We need a new wheelbarrow frame, complete with its wheel but without the tray. It's for builders' merchants, whose customers load a barrow with wet mortar or rubble, leave it out in the rain and drag it across concrete. It has to carry 120 kg in the tray. Plan on 50,000 a year. It's a middle-priced product: not the throwaway barrow, but buyers do compare prices.

Our 100 litre trays stay as they are. The floor is flat and takes four M8 cup-head bolts: the rear pair 292 mm apart, the front pair 166 mm apart, 365 mm between the pairs. The rear wall needs backing about 230 mm above the floor. The front wall overhangs the wheel and needs holding up too, but it sits up to 100 mm further forward on some trays than on others. The wheel must take the 4.80/4.00-8 tyre and tube that every merchant stocks: 390 mm across, 2 bar in use, 2.5 at most. Leave at least 10 mm round the tyre for mud. Keep the whole thing under 1,750 mm long, 700 mm wide and 14 kg. The hands should take less than half of an evenly spread load, and the customer should be able to shift the balance a bit with ordinary spanners. It must tip forwards without running away from the user, before the handles have turned through 65 degrees. The wheel and whatever it turns on must be replaceable, and the feet mustn't wear through.

We're a normal barrow and hand-truck maker: presses, tube and sheet working, saws, machining, welding and a paint line. Around us there are foundries, forges, plastics and rubber moulders, laser cutters, platers, and stockists for fasteners, bearings and tyres.

# The design

**Where the weight sits**

I measure everything from the axle. The tray floor will rest on three things: a bearer under the rear bolts, one under the front bolts, and something in between. They come out about 680, 475 and 315 mm behind the axle, so an even load of 1,180 N acts 490 mm behind it. With the middle of the grips 1,240 mm back, the hands lift 1,180 × 490 / 1,240 = 466 N, or 40%. To bring that down to a third, the grips would have to go back to 1,470 mm and the barrow would be about 1,810 mm long, over the limit. I stay at 40% and give the axle more than one position.

Parked, the feet stand 551 mm behind the axle and take 1,180 × 490 / 551 = 1,050 N, 525 N each. Lifted, the wheel takes about 714 N. These are my load cases, with rough ground on top.

**One tube or several**

The usual cheap layout is two straight handles with bolted-on legs. A 9 mm hole through the top and bottom of a 32 x 1.5 tube removes over a third of its second moment of area, just where the bending is high. Instead I run one tube from the right grip down to a U-shaped foot, up over a knee, forward round the nose, and back the same way on the left. It is 4.4 m long with twelve bends and no joint in itself.

Each hand's 233 N acts 560 mm behind the rear bearer. The section modulus of 32 x 1.5 is 1,047 mm³, so the bending stress there is about 125 MPa. A 25 x 1.5 tube would see 213 MPa. I estimate about 170 MPa at the worst place in the tube, still to be tested. In S355 that leaves something for drops and kerbs, so 32 x 1.5 in S355 it is.

The tyre is 104 mm wide. With the rails 158 mm apart on their centre lines, each leaves about 11 mm beside it. That spacing also settles the nose. Ten bends have a radius of 85 mm, but two of those would need 170 mm across the nose. The nose bends are therefore 55 mm, which leaves 48 mm straight between them for the bender's clamp. They need a mandrel.

The nose stands 64 mm ahead of the tyre. Its centre is 247 mm from the axle and 10° above it, and it lands when it is 179 mm below the axle: 10 + 46 = 56° of lift. From then on the barrow pivots on the tube and cannot roll away.

**A flat floor for the tray**

All three supports must lie in one plane, which falls 6.5° towards the wheel.

The rear bearer is a drawn trough in 2.5 mm DC01, 370 mm long, with a top flange, a 55 mm web and closed ends that meet the tubes. At this volume a draw die gives me the ends and a stiffening dent without more welding. The front bearer is 38 x 4 strip across the crowns of the rails. With a third of the load at its middle and 241 mm between the rails, it sees 234 MPa. At 3 mm it would see 415 MPa and yield. Holes of 11.5 mm and slots 10 mm wide pass the square necks of the tray bolts.

Between the bearers, two 30 x 3 flats on edge run from the rear corners to the opposite knees. They tie the open U of each leg and stop the frame racking. They are halved into each other, and a 92 mm disc on the crossing carries the middle of the floor. A plain crossbar could carry the floor as well, but it would not brace the frame.

A 3 mm plate on the outside of each knee adds 6,750 mm⁴ to the tube's 16,750 in the plane of the bend, so far as the welds make the two work together. The feet splay, so a 20 x 1.5 tube, bent as an inverted U, ties them to each other and to the rear bearer. A similar arch between the handles backs the tray's rear wall. Both have ends pressed flat, which saves notching them to fit a round tube. Curved 2 mm strips under the feet take the wear before the 1.5 mm tube does.

**A front wall that moves about**

A welded strut would suit one tray and miss the others. I use a loose bow of 20 x 4 flat bar, whose inturned tangs sit in slotted lugs on the rails. It swings 30°, which carries its crown 145 mm fore and aft. The slots are the stops. The legs spring apart to go in, so there are no pins or nuts, and the bow can be fitted after painting.

**A wheel that comes apart**

A plain plastic hub turning on a bolt is cheapest, but site grit would get into it. I take two sealed 6202 ball bearings. An M8 bolt clamps axle plates, spacers, inner rings and a distance sleeve as one stack. At 20 Nm that is roughly 20 / (0.2 × 0.008) = 12.5 kN, and none of it may reach the balls. So the stop ribs in the hub stand 0.3 mm short of the bearings.

The axle plates have three holes at 31 mm pitch. In the rearmost, the hands' share falls to 36% and the wheel takes about 750 N.

For the rim, a pressed steel one means two halves, a hub, welding and paint. At 50,000 a year I prefer one moulding in 30% glass-filled polypropylene, with tyre seats, well, ribs and bearing seats in a single shot. Two slides form the well. At 2.5 bar, 0.25 MPa × π × (183² − 101.5²) = 18 kN pushes the sides of the tyre apart, and about half of that hangs on each flange. The flange is therefore 6.5 mm thick at its root, with a 4.5 mm radius under the bead's heel.

**Making it**

The tube goes through a CNC mandrel bender. Bearers, flats, plates, lugs and the bow come from press tools, and each keeps to one thickness. The front bearer, the flats and the bow are cropped from strip of their own width. The sleeve is sawn from tube, the spacers are cold formed, and both are zinc plated. The grips are moulded in EPDM. Tyre, tube, bearings, bolt, washers and locknut are bought.

In the jig, the main tube goes first, then the axle plates and leg brace, the crossed flats with their disc, the rear and front bearers, and the cross tube. Knee plates, shoes and lugs follow. All of it is MIG welded, washed and powder coated, and then the bow is sprung in. The wheel is built separately: bearing, spacer, sleeve, second bearing, second spacer, then tyre and tube. It is lifted between the plates and bolted. The grips go on last, since rubber cannot go through the oven. Each is pushed on over a coat of contact adhesive made for EPDM, while the coat is still wet and lets it slide, and is then left to dry.

**Against the brief**

The model still lacks one thing that I call for below: a lock on the bow.

- 120 kg: met at rest for an evenly spread load, with 234 MPa in the front bearer against 355. Jolts of 1.5 times the load would use that up; they must be worked out for the bearer and the halved flats, either made thicker if it fails, and a loaded frame is still to be tested.
- Tray bolts: met, at 292, 166 and 365 mm.
- Rear wall: met, backed 233 mm above the floor against about 230.
- Front wall: the reach is met, 145 mm of travel against 100. Holding up a loaded wall is not met, since between its stops only friction keeps the bow from swinging. Before release it needs a lock that holds it where each tray wants it, tested under a loaded wall. Still to be worked out are how hard the wall pushes on the crown, and a clamp that sits flat although the legs lean 5° to the lugs.
- Tyre: its seat is met at 203 mm; holding 2.5 bar for years in plastic is to be tested.
- Mud room: about 11 mm at the rails as drawn, against 10. Whether 1 mm covers the tolerances of frame and tyre is still to be worked out; if not, the rails must go further apart.
- Length and width: met, 1,580 of 1,750 mm and about 603 of 700 mm.
- Mass: about 12.3 kg of 14, estimated; met, to be weighed.
- Hands: met, 40% against half, or 36% in the rear holes.
- Balance by spanner: met, three positions with 13 mm spanners.
- Tipping: met, 56° against 65°. In the rear holes the nose lands at about 42°, so the tray empties less readily.
- Wheel and bearings: the wheel is met, with one bolt. Driving a bearing out past the sleeve is to be tested.
- Feet: wear is to be tested.
- Rain: not shown. The braces have drain holes, the main tube has none: how wash water leaves its feet must be settled, and the coating tested in salt spray.
- Price: not costed; parts, tools and welding must be priced at 50,000 a year.

Some weak spots stay open. The grips rest 714 mm high. Handle ends that rose by 20° would put them at 775 mm, so mine are level, but that is still high for shorter users: they must try it loaded, and the handle bends come down if they struggle. By stretch alone, aged and wet, I estimate that the grips would hold 260 N each: enough for a 15° ramp (170 N), but not for hauling a full load up a 50 mm step (about 320 N). A grip that comes off there lets the user fall backwards, so both are glued on. Over 148 mm of tube, 320 N asks 320 / (π × 32 × 148) = 0.02 MPa of the glue. Before release their hold must still be tested aged and wet. Without a tray, the bow resists only about 70 N at its crown before its tangs twist, so the lock must take that load off them. The bearing seats are plain plastic, whose hold must be tested warm and under load, and friction under the feet is the only parking brake.

design.py (build123d, millimetres) builds the pieces and their assembly, and ends with product, the parts list, where each made piece names the folder of its shop programs. Its other words: bodies: what moves as one, the first standing still; joins: how the copies of a body hold; joints: a tree, each at 0 in the pose drawn; flexible: thin and springy; stops: copies that meet at the end of a range; rolls: how it runs on the floor; rocks: how it rocks; order: each copy with the way it comes from, and how far; show: about six seconds of the product at work; along: threaded on before the wire is fixed; carries: the load of its use; yearly: how many are made in a year; spec: the ratings, loads, sizes and flows of such a product.

FILE: design.py
"""Heavy-duty wheelbarrow chassis: a welded tube frame on one pneumatic wheel. The axle stands over the origin and the nose points to +x."""
import math

from build123d import *


PLATE_T = 3  # plates and bars
HEAVY_T = 4  # front bearer, stay and lugs, which are bent across their thickness in use
CORNER_R = 1.5  # punched corners

# The deck is the plane of the tray's floor, from the fold of the rear bearer: both bearers and the disc lie in it
DECK_SLOPE = 6.5
DECK = Pos(-659, 0, 344) * Rot(0, DECK_SLOPE, 0)

# Main tube: the points of its left side where the straights, produced, meet
TUBE_D = 32
TUBE_WALL = 1.5
TUBE_BEND_R = 85
NOSE_BEND_R = 55
RAIL_Y = 79
RAIL_DEPTH = TUBE_D / 2 + HEAVY_T
HANDLE_END = Vector(-1315, 281, 714)  # level with the bend, to keep the grips low
HANDLE_BEND = Vector(-1071, 254, 714)
HIP = Vector(-685, 199, 312)
FOOT = Vector(-577, 303, -189)
KNEE = (DECK * Pos(272, 133, -RAIL_DEPTH)).position
RAIL_BEND = (DECK * Pos(595, RAIL_Y, -RAIL_DEPTH)).position
NOSE = Vector(243, RAIL_Y, 238)
TIP_ANGLE = 56  # from standing on the feet until the nose lands
SIDE = [HANDLE_END, HANDLE_BEND, HIP, FOOT, KNEE, RAIL_BEND, NOSE]
SIDE_RADII = [TUBE_BEND_R] * 5 + [NOSE_BEND_R]
FOOT_ARC = FilletPolyline(HIP, FOOT, KNEE, radius=TUBE_BEND_R).edges().filter_by(GeomType.CIRCLE)[0]

# Cross tube and leg brace: arches that run from a root on the main tube's axis to a shoulder, and end short of the root
BRACE_D, BRACE_WALL, BRACE_BEND_R = 20, 1.5, 50
FLAT_L = 16
FLAT_W = math.pi * (BRACE_D - BRACE_WALL) / 2 + BRACE_WALL
FLAT_RUN = 1.2 * BRACE_D  # from flat to round
CROSS_TUBE = dict(root=HANDLE_BEND + (HIP - HANDLE_BEND).normalized() * 264, shoulder=Vector(-822, 133, 597), short=16.35)
LEG_BRACE = dict(root=FOOT_ARC @ 0.65, shoulder=(DECK * Pos(BRACE_D / 2, 75, -40)).position, short=16.3)
LEG_BRACE_TWIST = 10
DRAIN_D, DRAIN_AT = 3, FLAT_L + FLAT_RUN + 4  # under the foot of each leg: it vents the weld and lets water out

# Bearers
TRAY_HOLE_D, TRAY_SLOT_W = 11.5, 10  # both pass the square neck of a DIN 603 M8 tray bolt
REAR_T, REAR_W, REAR_H, REAR_L = 2.5, 40, 55, 370.1
REAR_FOLD_R, REAR_END_R = 8, 14
REAR_END_CLIP = (22, 27)  # taken off the lower rear corner of each end
REAR_HOLE_X, REAR_HOLE_Y = -19, 146
REAR_SLOT_X, REAR_SLOT_L, REAR_SLOT_W = -16, 9, 5
DENT_L, DENT_H, DENT_DEPTH, DENT_Z, DENT_SLOPE, DENT_R = 280, 24, 4, -22, 30, 3.5  # stiffens the web
FRONT_X, FRONT_W, FRONT_L = 346, 38, 250  # its ends reach over the crowns of the rails
FRONT_SLOT_Y, FRONT_SLOT_L = 83, 14

# Diagonals and disc
CROSSING_X, DIAGONAL_ANGLE = 185, 42
DIAGONAL_H = 30
CROSSING = DECK * Pos(CROSSING_X, 0, -PLATE_T - DIAGONAL_H / 2)  # level, so that the disc bears the tray
DIAGONAL_REAR, DIAGONAL_FRONT = 247.55, 164.6  # from the crossing
TAB_L, TAB_ANGLE, TAB_R = 18, 54, 6  # the front end lies along the knee under its weld
HALVING_W = 3.7  # the diagonals are halved into each other
DISC_D = 92

# Knee plates and foot shoes
KNEE_W, KNEE_LEG, KNEE_RAIL = 30, 182, 133
KNEE_ANGLE = (FOOT - KNEE).get_angle(RAIL_BEND - KNEE)
SHOE_T, SHOE_W, SHOE_R, SHOE_ANGLE, SHOE_TIP = 2, 16, 105, 30, 4
SOLE = min((FOOT_ARC @ (k / 200) for k in range(200)), key=lambda point: point.Z)  # the lowest point of the foot's axis

# Front stay and its lugs: a loose bow that is sprung into their slots, and swings to meet the tray
STAY_LEAN, STAY_SWING = 35.5, 30
STAY_W, STAY_H, STAY_CROWN = 20, 293, 5
STAY_FOOT_Y, STAY_TOP_Y = 86.5, 60
STAY_CROWN_R, STAY_BEND_R = 100, 6  # inside; the corners are as tight as S355 bends across its grain
TANG_W, TANG_L, TANG_RISE = 12, 19, 9
LUG_Y, LUG_W, LUG_H, LUG_AHEAD = 77, 25, 47, 0.5
SLOT_PLAY = 0.4  # a side; it takes the powder coat
LUG_BACK, LUG_DROP = 121, 16.5  # the tang lies so far behind the nose, and so far over the rail
RAIL_SLOPE = math.degrees(math.atan2(RAIL_BEND.Z - NOSE.Z, NOSE.X - RAIL_BEND.X))
STAY_AT = (Pos(NOSE.X, 0, NOSE.Z) * Rot(0, RAIL_SLOPE, 0) * Pos(-LUG_BACK, 0, TUBE_D / 2 + LUG_DROP)).position

# Axle plates and axle: the bolt clamps plates, spacers, inner rings and the sleeve between these as one stack
AXLE_HOLE_D, AXLE_PITCH, AXLE_HOLES = 8.5, 31, 3
AXLE_EDGE, AXLE_BELOW, AXLE_ABOVE, AXLE_CLIP, AXLE_TILT = 20, 18, 64, 8, 5
FORK_W = 2 * RAIL_Y - TUBE_D - 2 * PLATE_T
BOLT_D, BOLT_L, BOLT_THREAD_L, BOLT_HEAD_H, HEX_AF = 8, 150, 28, 5.3, 13  # DIN 931 M8, tightened to 20 Nm
NUT_H, NUT_COLLAR_D, NUT_COLLAR_H = 6.8, 12.2, 2.4  # ISO 10511 M8
WASHER_D, WASHER_BORE, WASHER_T = 24, 8.4, 2  # ISO 7093 M8
BEARING_BORE, BEARING_D, BEARING_W, RACE_D = 15, 35, 11, 21.4  # sealed ball bearing 6202
BALL_D, BALL_CIRCLE = 6, 26.2
BEARING_Z = 52  # from the middle of the wheel to its outer face
SLEEVE_D, SLEEVE_WALL, SLEEVE_L = 20, 2, 2 * (BEARING_Z - BEARING_W)
SPACER_D, SPACER_BORE, SPACER_L = 24, 8.3, FORK_W / 2 - BEARING_Z  # as wide as the washer, to spare the paint
SPACER_NOSE_D, SPACER_LEAD = 20, 1  # it meets the inner ring only; its chamfer springs the plates apart
SPIGOT_D, SPIGOT_L, SPIGOT_LEAD = BEARING_BORE - 0.04, BEARING_W + 4, 1.5  # a push fit in the 6202 once plated; the tip centres the sleeve

# Rim of glass-filled polypropylene: sizes along the axle count from its middle
SEAT_R, SEAT_Z, HEEL_R = 101.5, 32, 4.5  # 8 inch bead seat, and the radius under the bead's heel
FLANGE_R, FLANGE_FLARE, LIP_W, LIP_Z = 113.5, 0.5, 4.5, 38.5
FLANGE_T, ROOT_T, ROOT_R = 4, 6.5, 7  # beside the lip and at the seat: it bears the 2.5 bar of the tyre for good
RIM_WALL, WELL_WALL, SEAT_WALL, DRAFT = 3.6, 4, 5, 0.6
WELL_R, WELL_Z, RAMP_Z, WELL_FILLET = SEAT_R - 12, 14, 18, 6  # drop centre: a bead lies in it while it is worked over the flange
HUB_D, HUB_Z = 42, BEARING_Z + 2
STOPS, STOP_R, STOP_PLAY = 6, 15, 0.3  # ribs in the hub behind the bearings; the play keeps the bolt's force off the balls
GATE_T, GATE_HOLE_D = 1.8, SLEEVE_D + 3  # a diaphragm gate, drilled out: it cradles the sleeve, and lets it aside for a drift
BEARING_SEAT_D, SEAT_LEAD = BEARING_D - 0.2, 0.5  # press fit, without draft
RING_R, RING_Z = 81, 26
RIB_T, RIBS, RIB_DIP, RIB_HUB_Z = 1.8, 24, (55, 14), 33  # every second rib runs on to the hub
VALVE_HOLE_D = 11.5  # in the middle of the well, for a bent car valve (TR87) that opens to the far side
WINDOW_R, WINDOW_W = 62, 15  # the valve's room in web and ring rib

# Tyre 4.80/4.00-8 and inner tube: sections as (radius, along the axle)
WHEEL_D = 390
AXLE = Vector(0, 0, WHEEL_D / 2)
BEAD_W = 9
SIDEWALL = [(FLANGE_R + 1, SEAT_Z), (128, 44.5), (161, 50.5)]  # a fine ring runs round at the second and at the third
LINING = [(SEAT_R, SEAT_Z - BEAD_W), (116, 26), (146, 45), (176, 38), (183, 0)]
SHOULDER, GROOVE_EDGE, SIDE_RING_R = (185, 48), (180, 45), 1.2
TREAD_ROWS, TREAD_DEPTH, BLOCK_L, BLOCK_PITCH, GROOVE_W, ZIGZAG = 80, 6, 10, 24, 3.5, 2.6
INNER_TUBE_T, VALVE_D, VALVE_R, VALVE_TIP_Z = 1.5, 8, 73, 38
VALVE_FOOT_D, VALVE_FOOT_T = 20, 4

# Grips of 80 Shore A, as moulded: they swell by about 2 when they are pushed onto the tube
GRIP_L, GRIP_D, GRIP_END_T = 158, 36, 4
GRIP_BORE, GRIP_LEAD = TUBE_D - 2.4, 2  # stretched by 8%; the mouth is wider than the tube
GRIP_COLLAR, GRIP_CAP = (46, 6), (40.5, 5)  # diameter, length
GRIP_STEP_X, GRIP_STEP, GRIP_BLEND = 100, 0.4, 2.5

FROM_BASE, FROM_TOP = (Align.CENTER, Align.CENTER, Align.MIN), (Align.CENTER, Align.CENTER, Align.MAX)


def mirrored(point):
    return Vector(point.X, -point.Y, point.Z)


def frame(origin, x, y):
    """A place whose x axis runs along x, and whose XY plane holds y."""
    return Plane(origin, x_dir=x, z_dir=x.cross(y)).location


def both_sides(place, offset=0):
    """The right and left places of a piece that is symmetric about its own XY plane, moved along its z by offset."""
    left = Plane(place * Pos(0, 0, offset))
    return [frame(mirrored(left.origin), mirrored(left.x_dir), mirrored(left.y_dir)), left.location]


def polar(length, angle):
    return Vector(length, 0).rotate(Axis.Z, angle)


def flat_part(outline, thickness=PLATE_T):
    """A blank about its middle plane, from corners (x, y, radius)."""
    with BuildPart() as blank:
        with BuildSketch() as sketch:
            Polygon([corner[:2] for corner in outline], align=None)
            for x, y, radius in outline:
                if radius:
                    fillet(sketch.vertices().sort_by_distance((x, y))[0], radius)
        extrude(amount=thickness / 2, both=True)
    return blank.part


def bent_tube(corners, radius, d, wall):
    with BuildPart() as tube:
        with BuildLine():
            FilletPolyline(corners, radius=radius)
        with BuildSketch(Plane(corners[0], z_dir=corners[1] - corners[0])):
            Circle(d / 2)
            Circle(d / 2 - wall, mode=Mode.SUBTRACT)
        sweep()
    return tube.part


MAIN_CORNERS = [mirrored(corner) for corner in SIDE] + SIDE[::-1]
MAIN_RADII = SIDE_RADII + SIDE_RADII[::-1]


def make_main_tube():
    return bent_tube(MAIN_CORNERS, MAIN_RADII, TUBE_D, TUBE_WALL)


def arch_place(root, shoulder, **_):
    return frame(Vector(root.X, 0, root.Z), Vector(0, 1, 0), shoulder - root)


def arch_corners(root, shoulder, short):
    """The centre line in the arch's own plane; each end stops short of its root."""
    rise = math.hypot(shoulder.X - root.X, shoulder.Z - root.Z)
    top, foot = Vector(shoulder.Y, rise), Vector(root.Y, 0)
    end = foot + (top - foot).normalized() * short
    return [Vector(-end.X, end.Y), Vector(-top.X, top.Y), top, end]


def arch(corners, twist=0):
    """A bent tube with both ends pressed flat."""
    leg = (corners[1] - corners[0]).normalized()
    end = Plane(Plane(corners[0], x_dir=(0, 0, 1), z_dir=leg).location * Rot(0, 0, -twist))
    start = corners[0] + leg * (FLAT_L + FLAT_RUN)
    with BuildPart() as flat:
        with BuildSketch(end):
            SlotOverall(FLAT_W, 2 * BRACE_WALL)
        extrude(amount=FLAT_L)
        for inset, mode in ((0, Mode.ADD), (BRACE_WALL, Mode.SUBTRACT)):
            with BuildSketch(end.offset(FLAT_L)):
                SlotOverall(FLAT_W - 2 * inset, max(2 * (BRACE_WALL - inset), 0.2))
            with BuildSketch(end.offset(FLAT_L + FLAT_RUN)):
                Circle(BRACE_D / 2 - inset)
            loft(mode=mode)
        mirror(about=Plane.YZ)
        add(bent_tube([start, *corners[1:3], Vector(-start.X, start.Y)], BRACE_BEND_R, BRACE_D, BRACE_WALL))
        drain = Plane(corners[0] + leg * DRAIN_AT, z_dir=leg.rotate(Axis.Z, -90))
        with Locations(drain, Plane(Rot(0, 180, 0) * drain.location)):
            Cylinder(DRAIN_D / 2, BRACE_D, align=FROM_BASE, mode=Mode.SUBTRACT)
    return flat.part


def make_cross_tube():
    return arch(arch_corners(**CROSS_TUBE))


def make_leg_brace():
    return arch(arch_corners(**LEG_BRACE), LEG_BRACE_TWIST)


def rear_bearer_form(inset, reach):
    """The solid behind the bearer's outer face, or behind a face inset from it."""
    slope = math.radians(DENT_SLOPE)
    grow = 2 * inset * math.tan(slope / 2)
    with BuildPart() as form:
        with Locations((-inset, 0, -inset)):
            Box(reach, REAR_L - 2 * inset, reach, align=(Align.MAX, Align.CENTER, Align.MAX))
        fillet(form.edges().filter_by(Axis.Z).group_by(Axis.X)[-1], REAR_END_R - inset)
        fillet([e for e in form.edges().group_by(Axis.Z)[-1] if e.center().X > -reach], REAR_FOLD_R - inset)
        with BuildSketch(Plane.YZ.offset(-inset)):
            with Locations((0, DENT_Z)):
                SlotOverall(DENT_L + grow, DENT_H + grow)
        extrude(amount=-DENT_DEPTH, taper=90 - DENT_SLOPE, mode=Mode.SUBTRACT)
        fillet(form.faces().filter_by(Axis.X).sort_by(Axis.X)[-1].inner_wires().edges(), DENT_R + REAR_T - inset)
        fillet(form.faces().filter_by(Axis.X).sort_by(Axis.X)[-2].edges(), DENT_R + inset)
    return form.part


REAR_TRIM = [(0, 0), (-REAR_W, 0), (-REAR_W, REAR_END_CLIP[1] - REAR_H), (REAR_END_CLIP[0] - REAR_W, -REAR_H), (0, -REAR_H)]


def make_rear_bearer():
    with BuildPart() as bearer:
        add(rear_bearer_form(0, 2 * REAR_H))
        add(rear_bearer_form(REAR_T, 2 * REAR_H), mode=Mode.SUBTRACT)
        with BuildSketch(Plane.XZ):
            Polygon(REAR_TRIM, align=None)
        extrude(amount=REAR_L, both=True, mode=Mode.INTERSECT)
        with BuildSketch():
            with Locations((REAR_HOLE_X, -REAR_HOLE_Y), (REAR_HOLE_X, REAR_HOLE_Y)):
                Circle(TRAY_HOLE_D / 2)
            with Locations((REAR_SLOT_X, 0)):
                SlotOverall(REAR_SLOT_L, REAR_SLOT_W)
        extrude(amount=-REAR_T, mode=Mode.SUBTRACT)
    return bearer.part


def make_front_bearer():
    with BuildPart() as bearer:
        with BuildSketch():
            Rectangle(FRONT_L, FRONT_W)
            with GridLocations(2 * FRONT_SLOT_Y, 0, 2, 1):
                SlotOverall(FRONT_SLOT_L, TRAY_SLOT_W, mode=Mode.SUBTRACT)
        extrude(amount=HEAVY_T / 2, both=True)
    return bearer.part


HALVING_OUTLINE = [(side * HALVING_W / 2, y, CORNER_R) for side, y in ((-1, -CORNER_R), (1, -CORNER_R), (1, DIAGONAL_H), (-1, DIAGONAL_H))]


def make_diagonal():
    heel = Vector(DIAGONAL_FRONT, 0)
    with BuildPart() as diagonal:
        with BuildLine():
            FilletPolyline((-DIAGONAL_REAR, 0), heel, heel + Vector(TAB_L, 0).rotate(Axis.Y, -TAB_ANGLE), radius=TAB_R + PLATE_T / 2)
        with BuildSketch(Plane.YZ.offset(-DIAGONAL_REAR)):
            Rectangle(DIAGONAL_H, PLATE_T)
        sweep()
        add(flat_part(HALVING_OUTLINE), mode=Mode.SUBTRACT)
    return diagonal.part


def make_disc():
    with BuildPart() as disc:
        Cylinder(DISC_D / 2, PLATE_T)
    return disc.part


def knee_outline():
    half, tip = KNEE_W / 2, KNEE_W / 2 - 0.5
    heel = polar(half / math.sin(math.radians(KNEE_ANGLE / 2)), KNEE_ANGLE / 2)
    leg, across = polar(KNEE_LEG, KNEE_ANGLE), polar(half, KNEE_ANGLE + 90)
    corners = [(-heel, TUBE_BEND_R + half), (Vector(KNEE_RAIL, -half), tip), (Vector(KNEE_RAIL, half), tip), (heel, TUBE_BEND_R - half), (leg - across, tip), (leg + across, tip)]
    return [(point.X, point.Y, radius) for point, radius in corners]


def make_knee_plate():
    return flat_part(knee_outline())


def make_shoe():
    """Symmetric about x, and curved about the origin."""
    with BuildPart() as shoe:
        with BuildLine() as path:
            curve = CenterArc((0, 0), SHOE_R + SHOE_T / 2, -SHOE_ANGLE / 2, SHOE_ANGLE)
            Line(curve @ 0 - (curve % 0) * SHOE_TIP, curve @ 0)
            tip = Line(curve @ 1, curve @ 1 + (curve % 1) * SHOE_TIP)
        with BuildSketch(Plane(tip @ 1, x_dir=(0, 0, 1), z_dir=tip % 1)):
            Rectangle(SHOE_W, SHOE_T)
        sweep(path=path.wire())
    return shoe.part


AXLE_BACK = -AXLE_EDGE - (AXLE_HOLES - 1) * AXLE_PITCH
AXLE_OUTLINE = [(x, y, CORNER_R) for x, y in [
    (AXLE_BACK, AXLE_ABOVE), (AXLE_BACK, AXLE_CLIP - AXLE_BELOW), (AXLE_BACK + AXLE_CLIP, -AXLE_BELOW),
    (AXLE_EDGE - AXLE_CLIP, -AXLE_BELOW), (AXLE_EDGE, AXLE_CLIP - AXLE_BELOW), (AXLE_EDGE, AXLE_ABOVE)]]
AXLE_HOLE_SPOTS = [(-k * AXLE_PITCH, 0) for k in range(AXLE_HOLES)]


def make_axle_plate():
    with BuildPart() as plate:
        add(flat_part(AXLE_OUTLINE))
        with Locations(AXLE_HOLE_SPOTS):
            Hole(AXLE_HOLE_D / 2)
    return plate.part


STAY_CORNERS = [Vector(*point) for point in [
    (TANG_L - STAY_FOOT_Y, 0), (-STAY_FOOT_Y, 0), (-STAY_TOP_Y, STAY_H), (0, STAY_H + STAY_CROWN),
    (STAY_TOP_Y, STAY_H), (STAY_FOOT_Y, 0), (STAY_FOOT_Y - TANG_L, 0)]]
STAY_RADII = [r + HEAVY_T / 2 for r in (STAY_BEND_R, STAY_BEND_R, STAY_CROWN_R, STAY_BEND_R, STAY_BEND_R)]


def make_stay():
    with BuildPart() as stay:
        with BuildLine():
            FilletPolyline(STAY_CORNERS, radius=STAY_RADII)
        with BuildSketch(Plane.YZ.offset(STAY_CORNERS[0].X)):
            Rectangle(HEAVY_T, STAY_W)
        sweep()
        with BuildSketch(Plane.YZ):  # each foot narrows to a tang
            with GridLocations(0, TANG_W + STAY_W, 1, 2):
                Rectangle(2 * TANG_RISE, STAY_W)
        extrude(amount=2 * STAY_FOOT_Y, both=True, mode=Mode.SUBTRACT)
    return stay.part


def lug_outline():
    """A parallelogram about the tang, whose foot lies along the rail."""
    slant = math.radians(STAY_LEAN + RAIL_SLOPE)
    rear, front = LUG_AHEAD - LUG_W / 2, LUG_AHEAD + LUG_W / 2
    corners = [(rear, -LUG_DROP), (front, -LUG_DROP), (front, LUG_H - LUG_DROP), (rear, LUG_H - LUG_DROP)]
    return [(x, height / math.cos(slant) - x * math.tan(slant), CORNER_R) for x, height in corners]


def slot_outline():
    """A bow tie: the tang rocks on its waist, and meets its flanks at each end of the swing."""
    corner = Vector(TANG_W / 2, HEAVY_T / 2).rotate(Axis.Z, STAY_SWING / 2)
    waist = Vector(0, HEAVY_T / 2 + SLOT_PLAY)
    end = waist + (corner - waist) * (corner.length + SLOT_PLAY) / corner.X
    upper = [end, waist, Vector(-end.X, end.Y)]
    return [(*list(point.rotate(Axis.Z, turn - STAY_SWING / 2))[:2], 1) for turn in (0, 180) for point in upper]


def make_lug():
    with BuildPart() as lug:
        add(flat_part(lug_outline(), HEAVY_T))
        add(flat_part(slot_outline(), HEAVY_T), mode=Mode.SUBTRACT)
    return lug.part


def make_grip():
    (collar_d, collar_l), (cap_d, cap_l) = GRIP_COLLAR, GRIP_CAP
    with BuildPart() as grip:
        with BuildSketch() as section:
            Polygon((0, 0), (0, cap_d / 2), (cap_l, cap_d / 2), (cap_l, GRIP_D / 2), (GRIP_STEP_X, GRIP_D / 2), (GRIP_STEP_X + 1, GRIP_D / 2 - GRIP_STEP),
                    (GRIP_L - collar_l, GRIP_D / 2 - GRIP_STEP), (GRIP_L - collar_l, collar_d / 2), (GRIP_L, collar_d / 2),
                    (GRIP_L, GRIP_BORE / 2 + GRIP_LEAD), (GRIP_L - collar_l, GRIP_BORE / 2), (GRIP_END_T, GRIP_BORE / 2), (GRIP_END_T, 0), align=None)
            fillet([v for v in section.vertices() if v.Y > GRIP_D / 2 + 1], 1.8)
            fillet(section.vertices().sort_by_distance((cap_l, GRIP_D / 2))[0], 0.2)
            fillet(section.vertices().sort_by_distance((GRIP_L - collar_l, GRIP_D / 2))[0], GRIP_BLEND)
        revolve(axis=Axis.X)
    return grip.part


TAPER = math.tan(math.radians(DRAFT))


def rib(outline):
    """A radial rib on one side of the web, drafted on both faces."""
    with BuildPart() as blade:
        with BuildSketch(Plane.YZ):
            Trapezoid(RIB_T + 2 * TAPER * HUB_Z, HUB_Z, 90 - DRAFT, align=(Align.CENTER, Align.MIN))
        extrude(amount=FLANGE_R)
        with BuildSketch(Plane.XZ):
            add(outline)
        extrude(amount=2 * RIB_T, both=True, mode=Mode.INTERSECT)
    return blade.part

def make_rim():
    web, face, inside = RIM_WALL / 2, SEAT_Z + ROOT_T, SEAT_R - SEAT_WALL
    shoulder, well = BEARING_Z - BEARING_W - STOP_PLAY, WELL_R - WELL_WALL
    with BuildSketch() as outer_rib:
        Polygon((RING_R, 0), (WELL_R - 1, 0), (WELL_R - 1, WELL_Z), (inside + 1, RAMP_Z + 1), (inside + 3, face - 3), (RING_R, RING_Z - 1), align=None)
    with BuildSketch() as inner_rib:
        with BuildLine():
            crest = ThreePointArc((HUB_D / 2 - 1, RIB_HUB_Z), RIB_DIP, (RING_R, RING_Z - 1))
            Polyline(crest @ 1, (RING_R, 0), (HUB_D / 2 - 1, 0), crest @ 0)
        make_face()
    with BuildSketch() as stop_rib:
        Polygon((STOP_R - TAPER * shoulder, 0), (HUB_D / 2 - 1, 0), (HUB_D / 2 - 1, shoulder), (STOP_R, shoulder), align=None)
    ribs = [(rib(outer_rib.sketch), RIBS), (rib(inner_rib.sketch), RIBS // 2), (rib(stop_rib.sketch).rotate(Axis.Z, 360 / RIBS), STOPS)]
    with BuildPart() as rim:
        with BuildSketch(Plane.XZ) as section:
            Polygon(
                (GATE_HOLE_D / 2, 0), (WELL_R, 0), (WELL_R, WELL_Z), (SEAT_R, RAMP_Z), (SEAT_R, SEAT_Z),  # tyre side
                (FLANGE_R, SEAT_Z + FLANGE_FLARE), (FLANGE_R, LIP_Z), (FLANGE_R - LIP_W + 1, LIP_Z), (FLANGE_R - LIP_W, SEAT_Z + FLANGE_FLARE + FLANGE_T),  # flange
                (inside + TAPER * face / 2, face), (inside, RAMP_Z + RIM_WALL), (well, WELL_Z + RIM_WALL), (well - TAPER * RAMP_Z, web),
                (RING_R + RIB_T / 2 + TAPER * RING_Z, web), (RING_R + RIB_T / 2, RING_Z), (RING_R - RIB_T / 2, RING_Z), (RING_R - RIB_T / 2 - TAPER * RING_Z, web),  # ring rib
                (HUB_D / 2 + TAPER * HUB_Z, web), (HUB_D / 2, HUB_Z), (BEARING_SEAT_D / 2 + SEAT_LEAD, HUB_Z),  # hub
                (BEARING_SEAT_D / 2, BEARING_Z), (BEARING_SEAT_D / 2, shoulder), (BEARING_SEAT_D / 2 - TAPER * shoulder, GATE_T / 2), (GATE_HOLE_D / 2, GATE_T / 2),
                align=None)
            for radius, corners in ((HEEL_R, [SEAT_Z]), (WELL_FILLET, [WELL_Z, RAMP_Z, WELL_Z + RIM_WALL]), (2, [RAMP_Z + RIM_WALL]), (0.8, [web])):
                fillet([v for v in section.vertices() if v.Y in corners], radius)
            fillet(section.vertices().sort_by_distance((inside, face))[0], ROOT_R)
            fillet([v for v in section.vertices() if v.X == FLANGE_R], 1.8)
        revolve(axis=Axis.Z)
        for blade, count in ribs:
            with PolarLocations(0, count, 180 / RIBS):
                add(blade)
        with BuildSketch():
            with Locations((WINDOW_R, 0)):
                RectangleRounded(well - 1 - WINDOW_R, WINDOW_W, 2, align=(Align.MIN, Align.CENTER))
        extrude(amount=RING_Z, taper=-DRAFT, mode=Mode.SUBTRACT)
        mirror(about=Plane.XY)
        with BuildSketch(Plane.YZ.offset(WINDOW_R)):
            Circle(VALVE_HOLE_D / 2)
        extrude(amount=SEAT_R - WINDOW_R, mode=Mode.SUBTRACT)
    return rim.part


def across(section):
    """A half section and its mirror image, as one run of points."""
    return section + [(r, -z) for r, z in section[-2::-1]]


def tread_row(cuts):
    """One row of chevron blocks between the given grooves, as seen from outside."""
    zigzag = [(ZIGZAG * (k % 2 - 0.5), k * BLOCK_PITCH / 2) for k in range(-5, 6)]
    with BuildSketch() as row:
        Polygon([(y + BLOCK_L / 2, z) for y, z in zigzag] + [(y - BLOCK_L / 2, z) for y, z in zigzag[::-1]], align=None)
        with GridLocations(0, BLOCK_PITCH, 1, cuts):
            Rectangle(2 * BLOCK_L, GROOVE_W, mode=Mode.SUBTRACT)
    return row.sketch


def lining():
    """The inside of the casing, from bead to bead."""
    points = across(LINING)
    with BuildLine() as line:
        Line(points[:2])
        for k in (1, 3, 5):
            ThreePointArc(points[k:k + 3])
        Line(points[-2:])
    return line.line


def make_tyre():
    (ring_r, ring_z), floor_r, row_angle = SIDEWALL[-1], WHEEL_D / 2 - TREAD_DEPTH, 360 / TREAD_ROWS
    with BuildPart() as sector:  # two rows of blocks on their share of the casing
        for k, cuts in enumerate((3, 4)):
            with BuildSketch(Plane.YZ.rotated((0, 0, (k + 0.5) * row_angle))):
                add(tread_row(cuts))
            extrude(amount=WHEEL_D)
        with BuildSketch(Plane.XZ):
            with BuildLine():
                ThreePointArc(across([SHOULDER, (WHEEL_D / 2, 0)]))
                Polyline(across([SHOULDER, (ring_r + 3, ring_z + 0.5), (ring_r + 3, ring_z - 3), (GROOVE_EDGE[0] - 2, GROOVE_EDGE[1] - 2), (floor_r - 1, 0)]))
            make_face()
        revolve(axis=Axis.Z, mode=Mode.INTERSECT)
        with BuildSketch(Plane.XZ):
            with BuildLine():
                FilletPolyline(LINING[0], (SEAT_R, SEAT_Z), SIDEWALL[0], radius=HEEL_R)
                ThreePointArc(SIDEWALL)
                Line(SIDEWALL[-1], GROOVE_EDGE)
                mirror(about=Plane.XZ)
                ThreePointArc(across([GROOVE_EDGE, (floor_r, 0)]))
                add(lining())
            make_face()
            with Locations([(r - 0.5, side * (z - 0.5)) for r, z in SIDEWALL[1:] for side in (1, -1)]):
                Circle(SIDE_RING_R)
        revolve(axis=Axis.Z, revolution_arc=2 * row_angle)
    first, *others = [place * sector.part.solid() for place in PolarLocations(0, TREAD_ROWS // 2)]
    return first.fuse(*others, glue=True)


def make_inner_tube():
    well = [LINING[0], (SEAT_R, RAMP_Z), (WELL_R, WELL_Z)]
    with BuildPart() as tube:
        with BuildSketch(Plane.XZ) as section:
            with BuildLine():
                add(lining())
                FilletPolyline(well + [(r, -z) for r, z in well[::-1]], radius=WELL_FILLET)
            make_face()
            offset(section.face(), -INNER_TUBE_T, kind=Kind.INTERSECTION, mode=Mode.SUBTRACT)
        revolve(axis=Axis.Z)
        with Locations(Plane.YZ.offset(WELL_R)):
            Cone(VALVE_FOOT_D / 2, VALVE_D / 2, VALVE_FOOT_T, align=FROM_BASE)
        with BuildLine() as stem:  # the valve, drawn without its bore and core
            FilletPolyline((WELL_R + 1, 0, 0), (VALVE_R, 0, 0), (VALVE_R, 0, VALVE_TIP_Z), radius=VALVE_D * 0.75)
        with BuildSketch(Plane(stem.line @ 1)):
            Circle(VALVE_D / 2)
        sweep()
        with Locations(stem.line @ 1):
            Cylinder(VALVE_D / 2 + 1, 10, align=FROM_TOP)  # cap
    return tube.part


def ring(d, bore, length):
    with BuildPart() as piece:
        with BuildSketch():
            Circle(d / 2)
            Circle(bore / 2, mode=Mode.SUBTRACT)
        extrude(amount=length)
    return piece.part


def make_sleeve():
    return ring(SLEEVE_D, SLEEVE_D - 2 * SLEEVE_WALL, SLEEVE_L)


SPACER_OUTSIDE = [  # (radius, along the axle), from the tip of the spigot to the plate
    (SPIGOT_D / 2 - SPIGOT_LEAD, -SPIGOT_L), (SPIGOT_D / 2, 2 * SPIGOT_LEAD - SPIGOT_L), (SPIGOT_D / 2, 0), (SPACER_NOSE_D / 2, 0),
    (SPACER_D / 2, (SPACER_D - SPACER_NOSE_D) / 2), (SPACER_D / 2, SPACER_L - SPACER_LEAD), (SPACER_D / 2 - SPACER_LEAD, SPACER_L)]


def make_spacer():
    with BuildPart() as spacer:
        with BuildSketch(Plane.XZ):
            Polygon((0, -SPIGOT_L), *SPACER_OUTSIDE, (0, SPACER_L), align=None)
        revolve(axis=Axis.Z)
        Hole(SPACER_BORE / 2)
    return spacer.part


def make_inner_ring():
    with BuildPart() as inner:
        add(ring(RACE_D, BEARING_BORE, BEARING_W))
        with Locations((0, 0, BEARING_W / 2)):
            Torus(BALL_CIRCLE / 2, BALL_D / 2 + 0.05, mode=Mode.SUBTRACT)  # raceway
    return inner.part


def make_outer_ring():
    with BuildPart() as outer:
        add(ring(BEARING_D, RACE_D + 0.4, BEARING_W))
        with Locations((0, 0, BEARING_W / 2)):
            Torus(BALL_CIRCLE / 2, BALL_D / 2)  # the balls as one ring
    return outer.part


def make_washer():
    return ring(WASHER_D, WASHER_BORE, WASHER_T)


def hexagon(height):
    with BuildPart() as head:
        with BuildSketch():
            RegularPolygon(HEX_AF / 2, 6, major_radius=False)
        extrude(amount=height)
        Cone(HEX_AF / 2 + height * math.sqrt(3), HEX_AF / 2, height, align=FROM_BASE, mode=Mode.INTERSECT)
    return head.part


def make_bolt():
    with BuildPart() as bolt:
        add(hexagon(BOLT_HEAD_H))
        Cylinder(BOLT_D / 2, BOLT_L, align=FROM_TOP)
        chamfer(bolt.edges().sort_by(Axis.Z)[0], 0.6)
    return bolt.part


def make_locknut():
    with BuildPart() as nut:
        add(hexagon(NUT_H))
        Cylinder(NUT_COLLAR_D / 2, NUT_H + NUT_COLLAR_H, align=FROM_BASE)
        Hole(BOLT_D / 2)
    return nut.part


if __name__ == "__main__":
    diagonal, knee_plate, shoe, axle_plate, lug, grip = make_diagonal(), make_knee_plate(), make_shoe(), make_axle_plate(), make_lug(), make_grip()
    spacer, inner_ring, outer_ring, washer = make_spacer(), make_inner_ring(), make_outer_ring(), make_washer()

    knee = frame(KNEE, RAIL_BEND - KNEE, FOOT - KNEE)
    foot = frame(SOLE + Vector(0, 0, SHOE_R - TUBE_D / 2), Vector(0, 0, -1), FOOT_ARC.tangent_at(SOLE))
    along_handle = (HANDLE_BEND - HANDLE_END).normalized()
    handle = frame(HANDLE_END - along_handle * GRIP_END_T, along_handle, Vector(0, 0, 1))
    fork = Pos(AXLE) * Rot(0, AXLE_TILT, 0) * Rot(90, 0, 0)
    stay = Pos(STAY_AT) * Rot(0, -STAY_LEAN, 0) * Rot(90, 90, 0)
    pivot = Pos(STAY_AT) * Rot(0, -STAY_LEAN, 0) * Rot(90, 0, 0)
    wheel = Pos(AXLE) * Rot(-90, 0, 0)
    hub_sides = [wheel * Rot(180, 0, 0), wheel]
    outside = FORK_W / 2 + PLATE_T

    assembly = Compound(children=[
        Location() * make_main_tube(),  # Main tube-1
        arch_place(**CROSS_TUBE) * make_cross_tube(),  # Cross tube-1
        arch_place(**LEG_BRACE) * make_leg_brace(),  # Leg brace-1
        DECK * make_rear_bearer(),  # Rear bearer-1
        DECK * Pos(FRONT_X, 0, -HEAVY_T / 2) * Rot(0, 0, 90) * make_front_bearer(),  # Front bearer-1
        *[CROSSING * Rot(0, 0, side * DIAGONAL_ANGLE) * Rot(side * 90, 0, 0) * diagonal for side in (1, -1)],  # Diagonal
        CROSSING * Pos(0, 0, (DIAGONAL_H + PLATE_T) / 2) * make_disc(),  # Disc-1
        *[place * knee_plate for place in both_sides(knee, (TUBE_D + PLATE_T) / 2)],  # Knee plate
        *[place * shoe for place in both_sides(foot)],  # Shoe
        *[place * axle_plate for place in both_sides(fork, -(FORK_W + PLATE_T) / 2)],  # Axle plate
        stay * make_stay(),  # Stay-1
        *[place * lug for place in both_sides(pivot, -LUG_Y)],  # Lug
        *[place * grip for place in both_sides(handle)],  # Grip
        wheel * make_rim(),  # Rim-1
        wheel * make_tyre(),  # Tyre-1
        wheel * make_inner_tube(),  # Inner tube-1
        *[side * Pos(0, 0, BEARING_Z - BEARING_W) * outer_ring for side in hub_sides],  # Bearing outer ring
        *[side * Pos(0, 0, BEARING_Z - BEARING_W) * inner_ring for side in hub_sides],  # Bearing inner ring
        wheel * Pos(0, 0, -SLEEVE_L / 2) * make_sleeve(),  # Sleeve-1
        *[side * Pos(0, 0, BEARING_Z) * spacer for side in hub_sides],  # Spacer
        *[side * Pos(0, 0, outside) * washer for side in hub_sides],  # Washer
        hub_sides[0] * Pos(0, 0, outside + WASHER_T) * make_bolt(),  # Axle bolt-1
        hub_sides[1] * Pos(0, 0, outside + WASHER_T) * make_locknut(),  # Locknut-1
    ])

STEEL = {"material": "structural steel S355", "finish": "#a6a8aa paint"}
MILD = {**STEEL, "material": "mild steel S235"}
TYRE = "pneumatic tyre 4.80/4.00-8 with inner tube, block tread, 390 x 104, 2.5 bar, 230 kg"
WELDED_TO = {  # MIG; the beads are not drawn
    "Main tube-1": ["Axle plate-1", "Axle plate-2", "Rear bearer-1", "Leg brace-1", "Diagonal-1", "Diagonal-2", "Front bearer-1", "Cross tube-1",
                    "Knee plate-1", "Knee plate-2", "Shoe-1", "Shoe-2", "Lug-1", "Lug-2"],
    "Rear bearer-1": ["Leg brace-1", "Diagonal-1", "Diagonal-2"],
    "Diagonal-1": ["Diagonal-2", "Disc-1"],
    "Diagonal-2": ["Disc-1"],
}
UP, DOWN, LEFT, RIGHT = [0, 0, 1], [0, 0, -1], [0, 1, 0], [0, -1, 0]
CROSS_UP = list(Plane(CROSSING).z_dir)
OFF_HANDLE = (HANDLE_END - HANDLE_BEND).normalized()

product = {
    "name": "Wheelbarrow chassis",
    "yearly": 50000,
    "pieces": {
        "Main tube": {"folder": "main_tube", **STEEL},
        "Cross tube": {"folder": "cross_tube", **STEEL},
        "Leg brace": {"folder": "leg_brace", **STEEL},
        "Rear bearer": {"folder": "rear_bearer", **STEEL, "material": "steel DC01"},
        "Front bearer": {"folder": "front_bearer", **STEEL},
        "Diagonal": {"folder": "diagonal", **STEEL},
        "Disc": {"folder": "disc", **MILD},
        "Knee plate": {"folder": "knee_plate", **STEEL},
        "Shoe": {"folder": "shoe", **MILD},
        "Axle plate": {"folder": "axle_plate", **STEEL},
        "Stay": {"folder": "stay", **STEEL},
        "Lug": {"folder": "lug", **STEEL},
        "Grip": {"folder": "grip", "material": "rubber EPDM", "finish": "black rubber"},
        "Rim": {"folder": "rim", "material": "PP-GF30", "finish": "#4a4c4e plastic"},
        "Sleeve": {"folder": "sleeve", **MILD, "finish": "zinc steel"},
        "Spacer": {"folder": "spacer", "material": "cold-heading steel C10C", "finish": "zinc steel"},
        "Tyre": {"bought": TYRE, "material": "rubber", "finish": "black rubber", "grams": 1700},
        "Inner tube": {"bought": TYRE, "material": "butyl rubber", "finish": "black rubber", "grams": 330, "flexible": True},
        "Bearing outer ring": {"bought": "BEARING 6202"},
        "Bearing inner ring": {"bought": "BEARING 6202"},
        "Washer": {"bought": "large washer ISO7093 M8, 24 x 2, zinc steel", "material": "mild steel", "finish": "zinc steel", "grams": 6},
        "Axle bolt": {"bought": f"hexagon bolt with shank DIN 931 M{BOLT_D} x {BOLT_L}, class 8.8, zinc plated", "material": "steel", "finish": "zinc steel", "grams": 63,
                      "threads": [{"male": True, "d": BOLT_D, "pitch": 1.25, "from": [0, 0, BOLT_THREAD_L - BOLT_L], "to": [0, 0, -BOLT_L]}]},
        "Locknut": {"bought": f"ISO10511 M{BOLT_D}"},
    },
    "bodies": {
        "frame": ["Main tube-1", *WELDED_TO["Main tube-1"], "Disc-1", "Grip-1", "Grip-2", "Bearing inner ring-1", "Bearing inner ring-2",
                  "Sleeve-1", "Spacer-1", "Spacer-2", "Washer-1", "Washer-2", "Axle bolt-1", "Locknut-1"],
        "wheel": ["Rim-1", "Tyre-1", "Inner tube-1", "Bearing outer ring-1", "Bearing outer ring-2"],
        "stay": ["Stay-1"],
    },
    "joins": [
        *[[piece, other, "weld"] for piece, others in WELDED_TO.items() for other in others],
        *[[f"Grip-{k}", "Main tube-1", "press"] for k in (1, 2)],  # stretched on, over glue
        *[["Rim-1", f"Bearing outer ring-{k}", "press"] for k in (1, 2)],
        *[["Stay-1", f"Lug-{k}", "snap"] for k in (1, 2)],  # the legs spring back, and keep the tangs in the slots
        ["Tyre-1", "Rim-1", "press"],  # it is the air that presses the beads onto seats and flanges
    ],
    "joints": [
        {"name": "wheel", "type": "hinge", "on": "frame", "moves": "wheel", "at": list(AXLE), "axis": LEFT},
        {"name": "stay", "type": "hinge", "on": "frame", "moves": "stay", "at": list(STAY_AT), "axis": LEFT, "range": [0, STAY_SWING]},
    ],
    "stops": [{"joint": "stay", "at": end, "between": ["Stay-1", "Lug-1"]} for end in (0, STAY_SWING)],
    "rolls": {"along": [1, 0, 0], "wheels": [["wheel", "Tyre-1"]]},
    "rocks": {"axis": LEFT, "centre": list(AXLE), "range": [0, TIP_ANGLE]},  # lifted by its grips, it tips on the tyre
    "order": [
        {"put": ["Main tube-1"]},
        {"put": ["Axle plate-1", "Axle plate-2"], "from": DOWN, "travel": 100},
        {"put": ["Leg brace-1"], "from": UP, "travel": 400},
        {"group": "cross", "steps": [
            {"put": ["Diagonal-1"]},
            {"put": ["Diagonal-2"], "from": CROSS_UP, "travel": 40},
            {"put": ["Disc-1"], "from": CROSS_UP, "travel": 20}]},
        {"put": ["@cross"], "path": [[-20, 0, 2], [-20, 0, 150]]},
        {"put": ["Rear bearer-1"], "from": [-1, 0, 1], "travel": 150},
        {"put": ["Front bearer-1"], "from": UP, "travel": 50},
        {"put": ["Cross tube-1"], "from": [1, 0, 1], "travel": 100},
        {"put": ["Knee plate-1"], "from": RIGHT, "travel": 100},
        {"put": ["Knee plate-2"], "from": LEFT, "travel": 100},
        {"put": ["Shoe-1", "Shoe-2"], "from": DOWN, "travel": 50},
        {"put": ["Lug-1", "Lug-2"], "from": UP, "travel": 50},
        {"put": ["Stay-1"], "from": UP, "travel": 100},  # after coating, with its legs sprung apart
        {"group": "wheel", "steps": [
            {"put": ["Rim-1"]},
            {"put": ["Bearing outer ring-1", "Bearing inner ring-1"], "from": RIGHT, "travel": 30},
            {"put": ["Spacer-1"], "from": RIGHT, "travel": 30},
            {"put": ["Sleeve-1"], "from": LEFT, "travel": 110},
            {"put": ["Bearing outer ring-2", "Bearing inner ring-2"], "from": LEFT, "travel": 30},
            {"put": ["Spacer-2"], "from": LEFT, "travel": 30},
            {"put": ["Tyre-1", "Inner tube-1"], "from": LEFT, "travel": 120}]},  # in truth one bead, the tube, then the other bead are worked over the flange
        {"put": ["@wheel"], "from": DOWN, "travel": 300},
        {"put": ["Washer-1"], "from": RIGHT, "travel": 20},
        {"put": ["Axle bolt-1"], "from": RIGHT, "travel": 160},
        {"put": ["Washer-2"], "from": LEFT, "travel": 30},
        {"put": ["Locknut-1"], "from": LEFT, "travel": 30},
        {"put": ["Grip-1"], "from": list(mirrored(OFF_HANDLE)), "travel": 170},
        {"put": ["Grip-2"], "from": list(OFF_HANDLE), "travel": 170},
    ],
    "show": [
        {"move": {"stay": STAY_SWING}, "seconds": 0.6},
        {"move": {"stay": 0}, "seconds": 0.6},
        {"move": {"rock": 10}, "seconds": 0.8},
        {"move": {"roll": 700}, "seconds": 2},
        {"move": {"rock": TIP_ANGLE}, "seconds": 1.2},
        {"move": {"rock": 0}, "seconds": 1.2},
    ],
    "carries": [{"on": ["Rear bearer-1", "Front bearer-1", "Disc-1"], "newtons": 1180}],  # 120 kg, in a tray that is no part of the chassis
    "spec": {"size": [1580, None, None]},
}
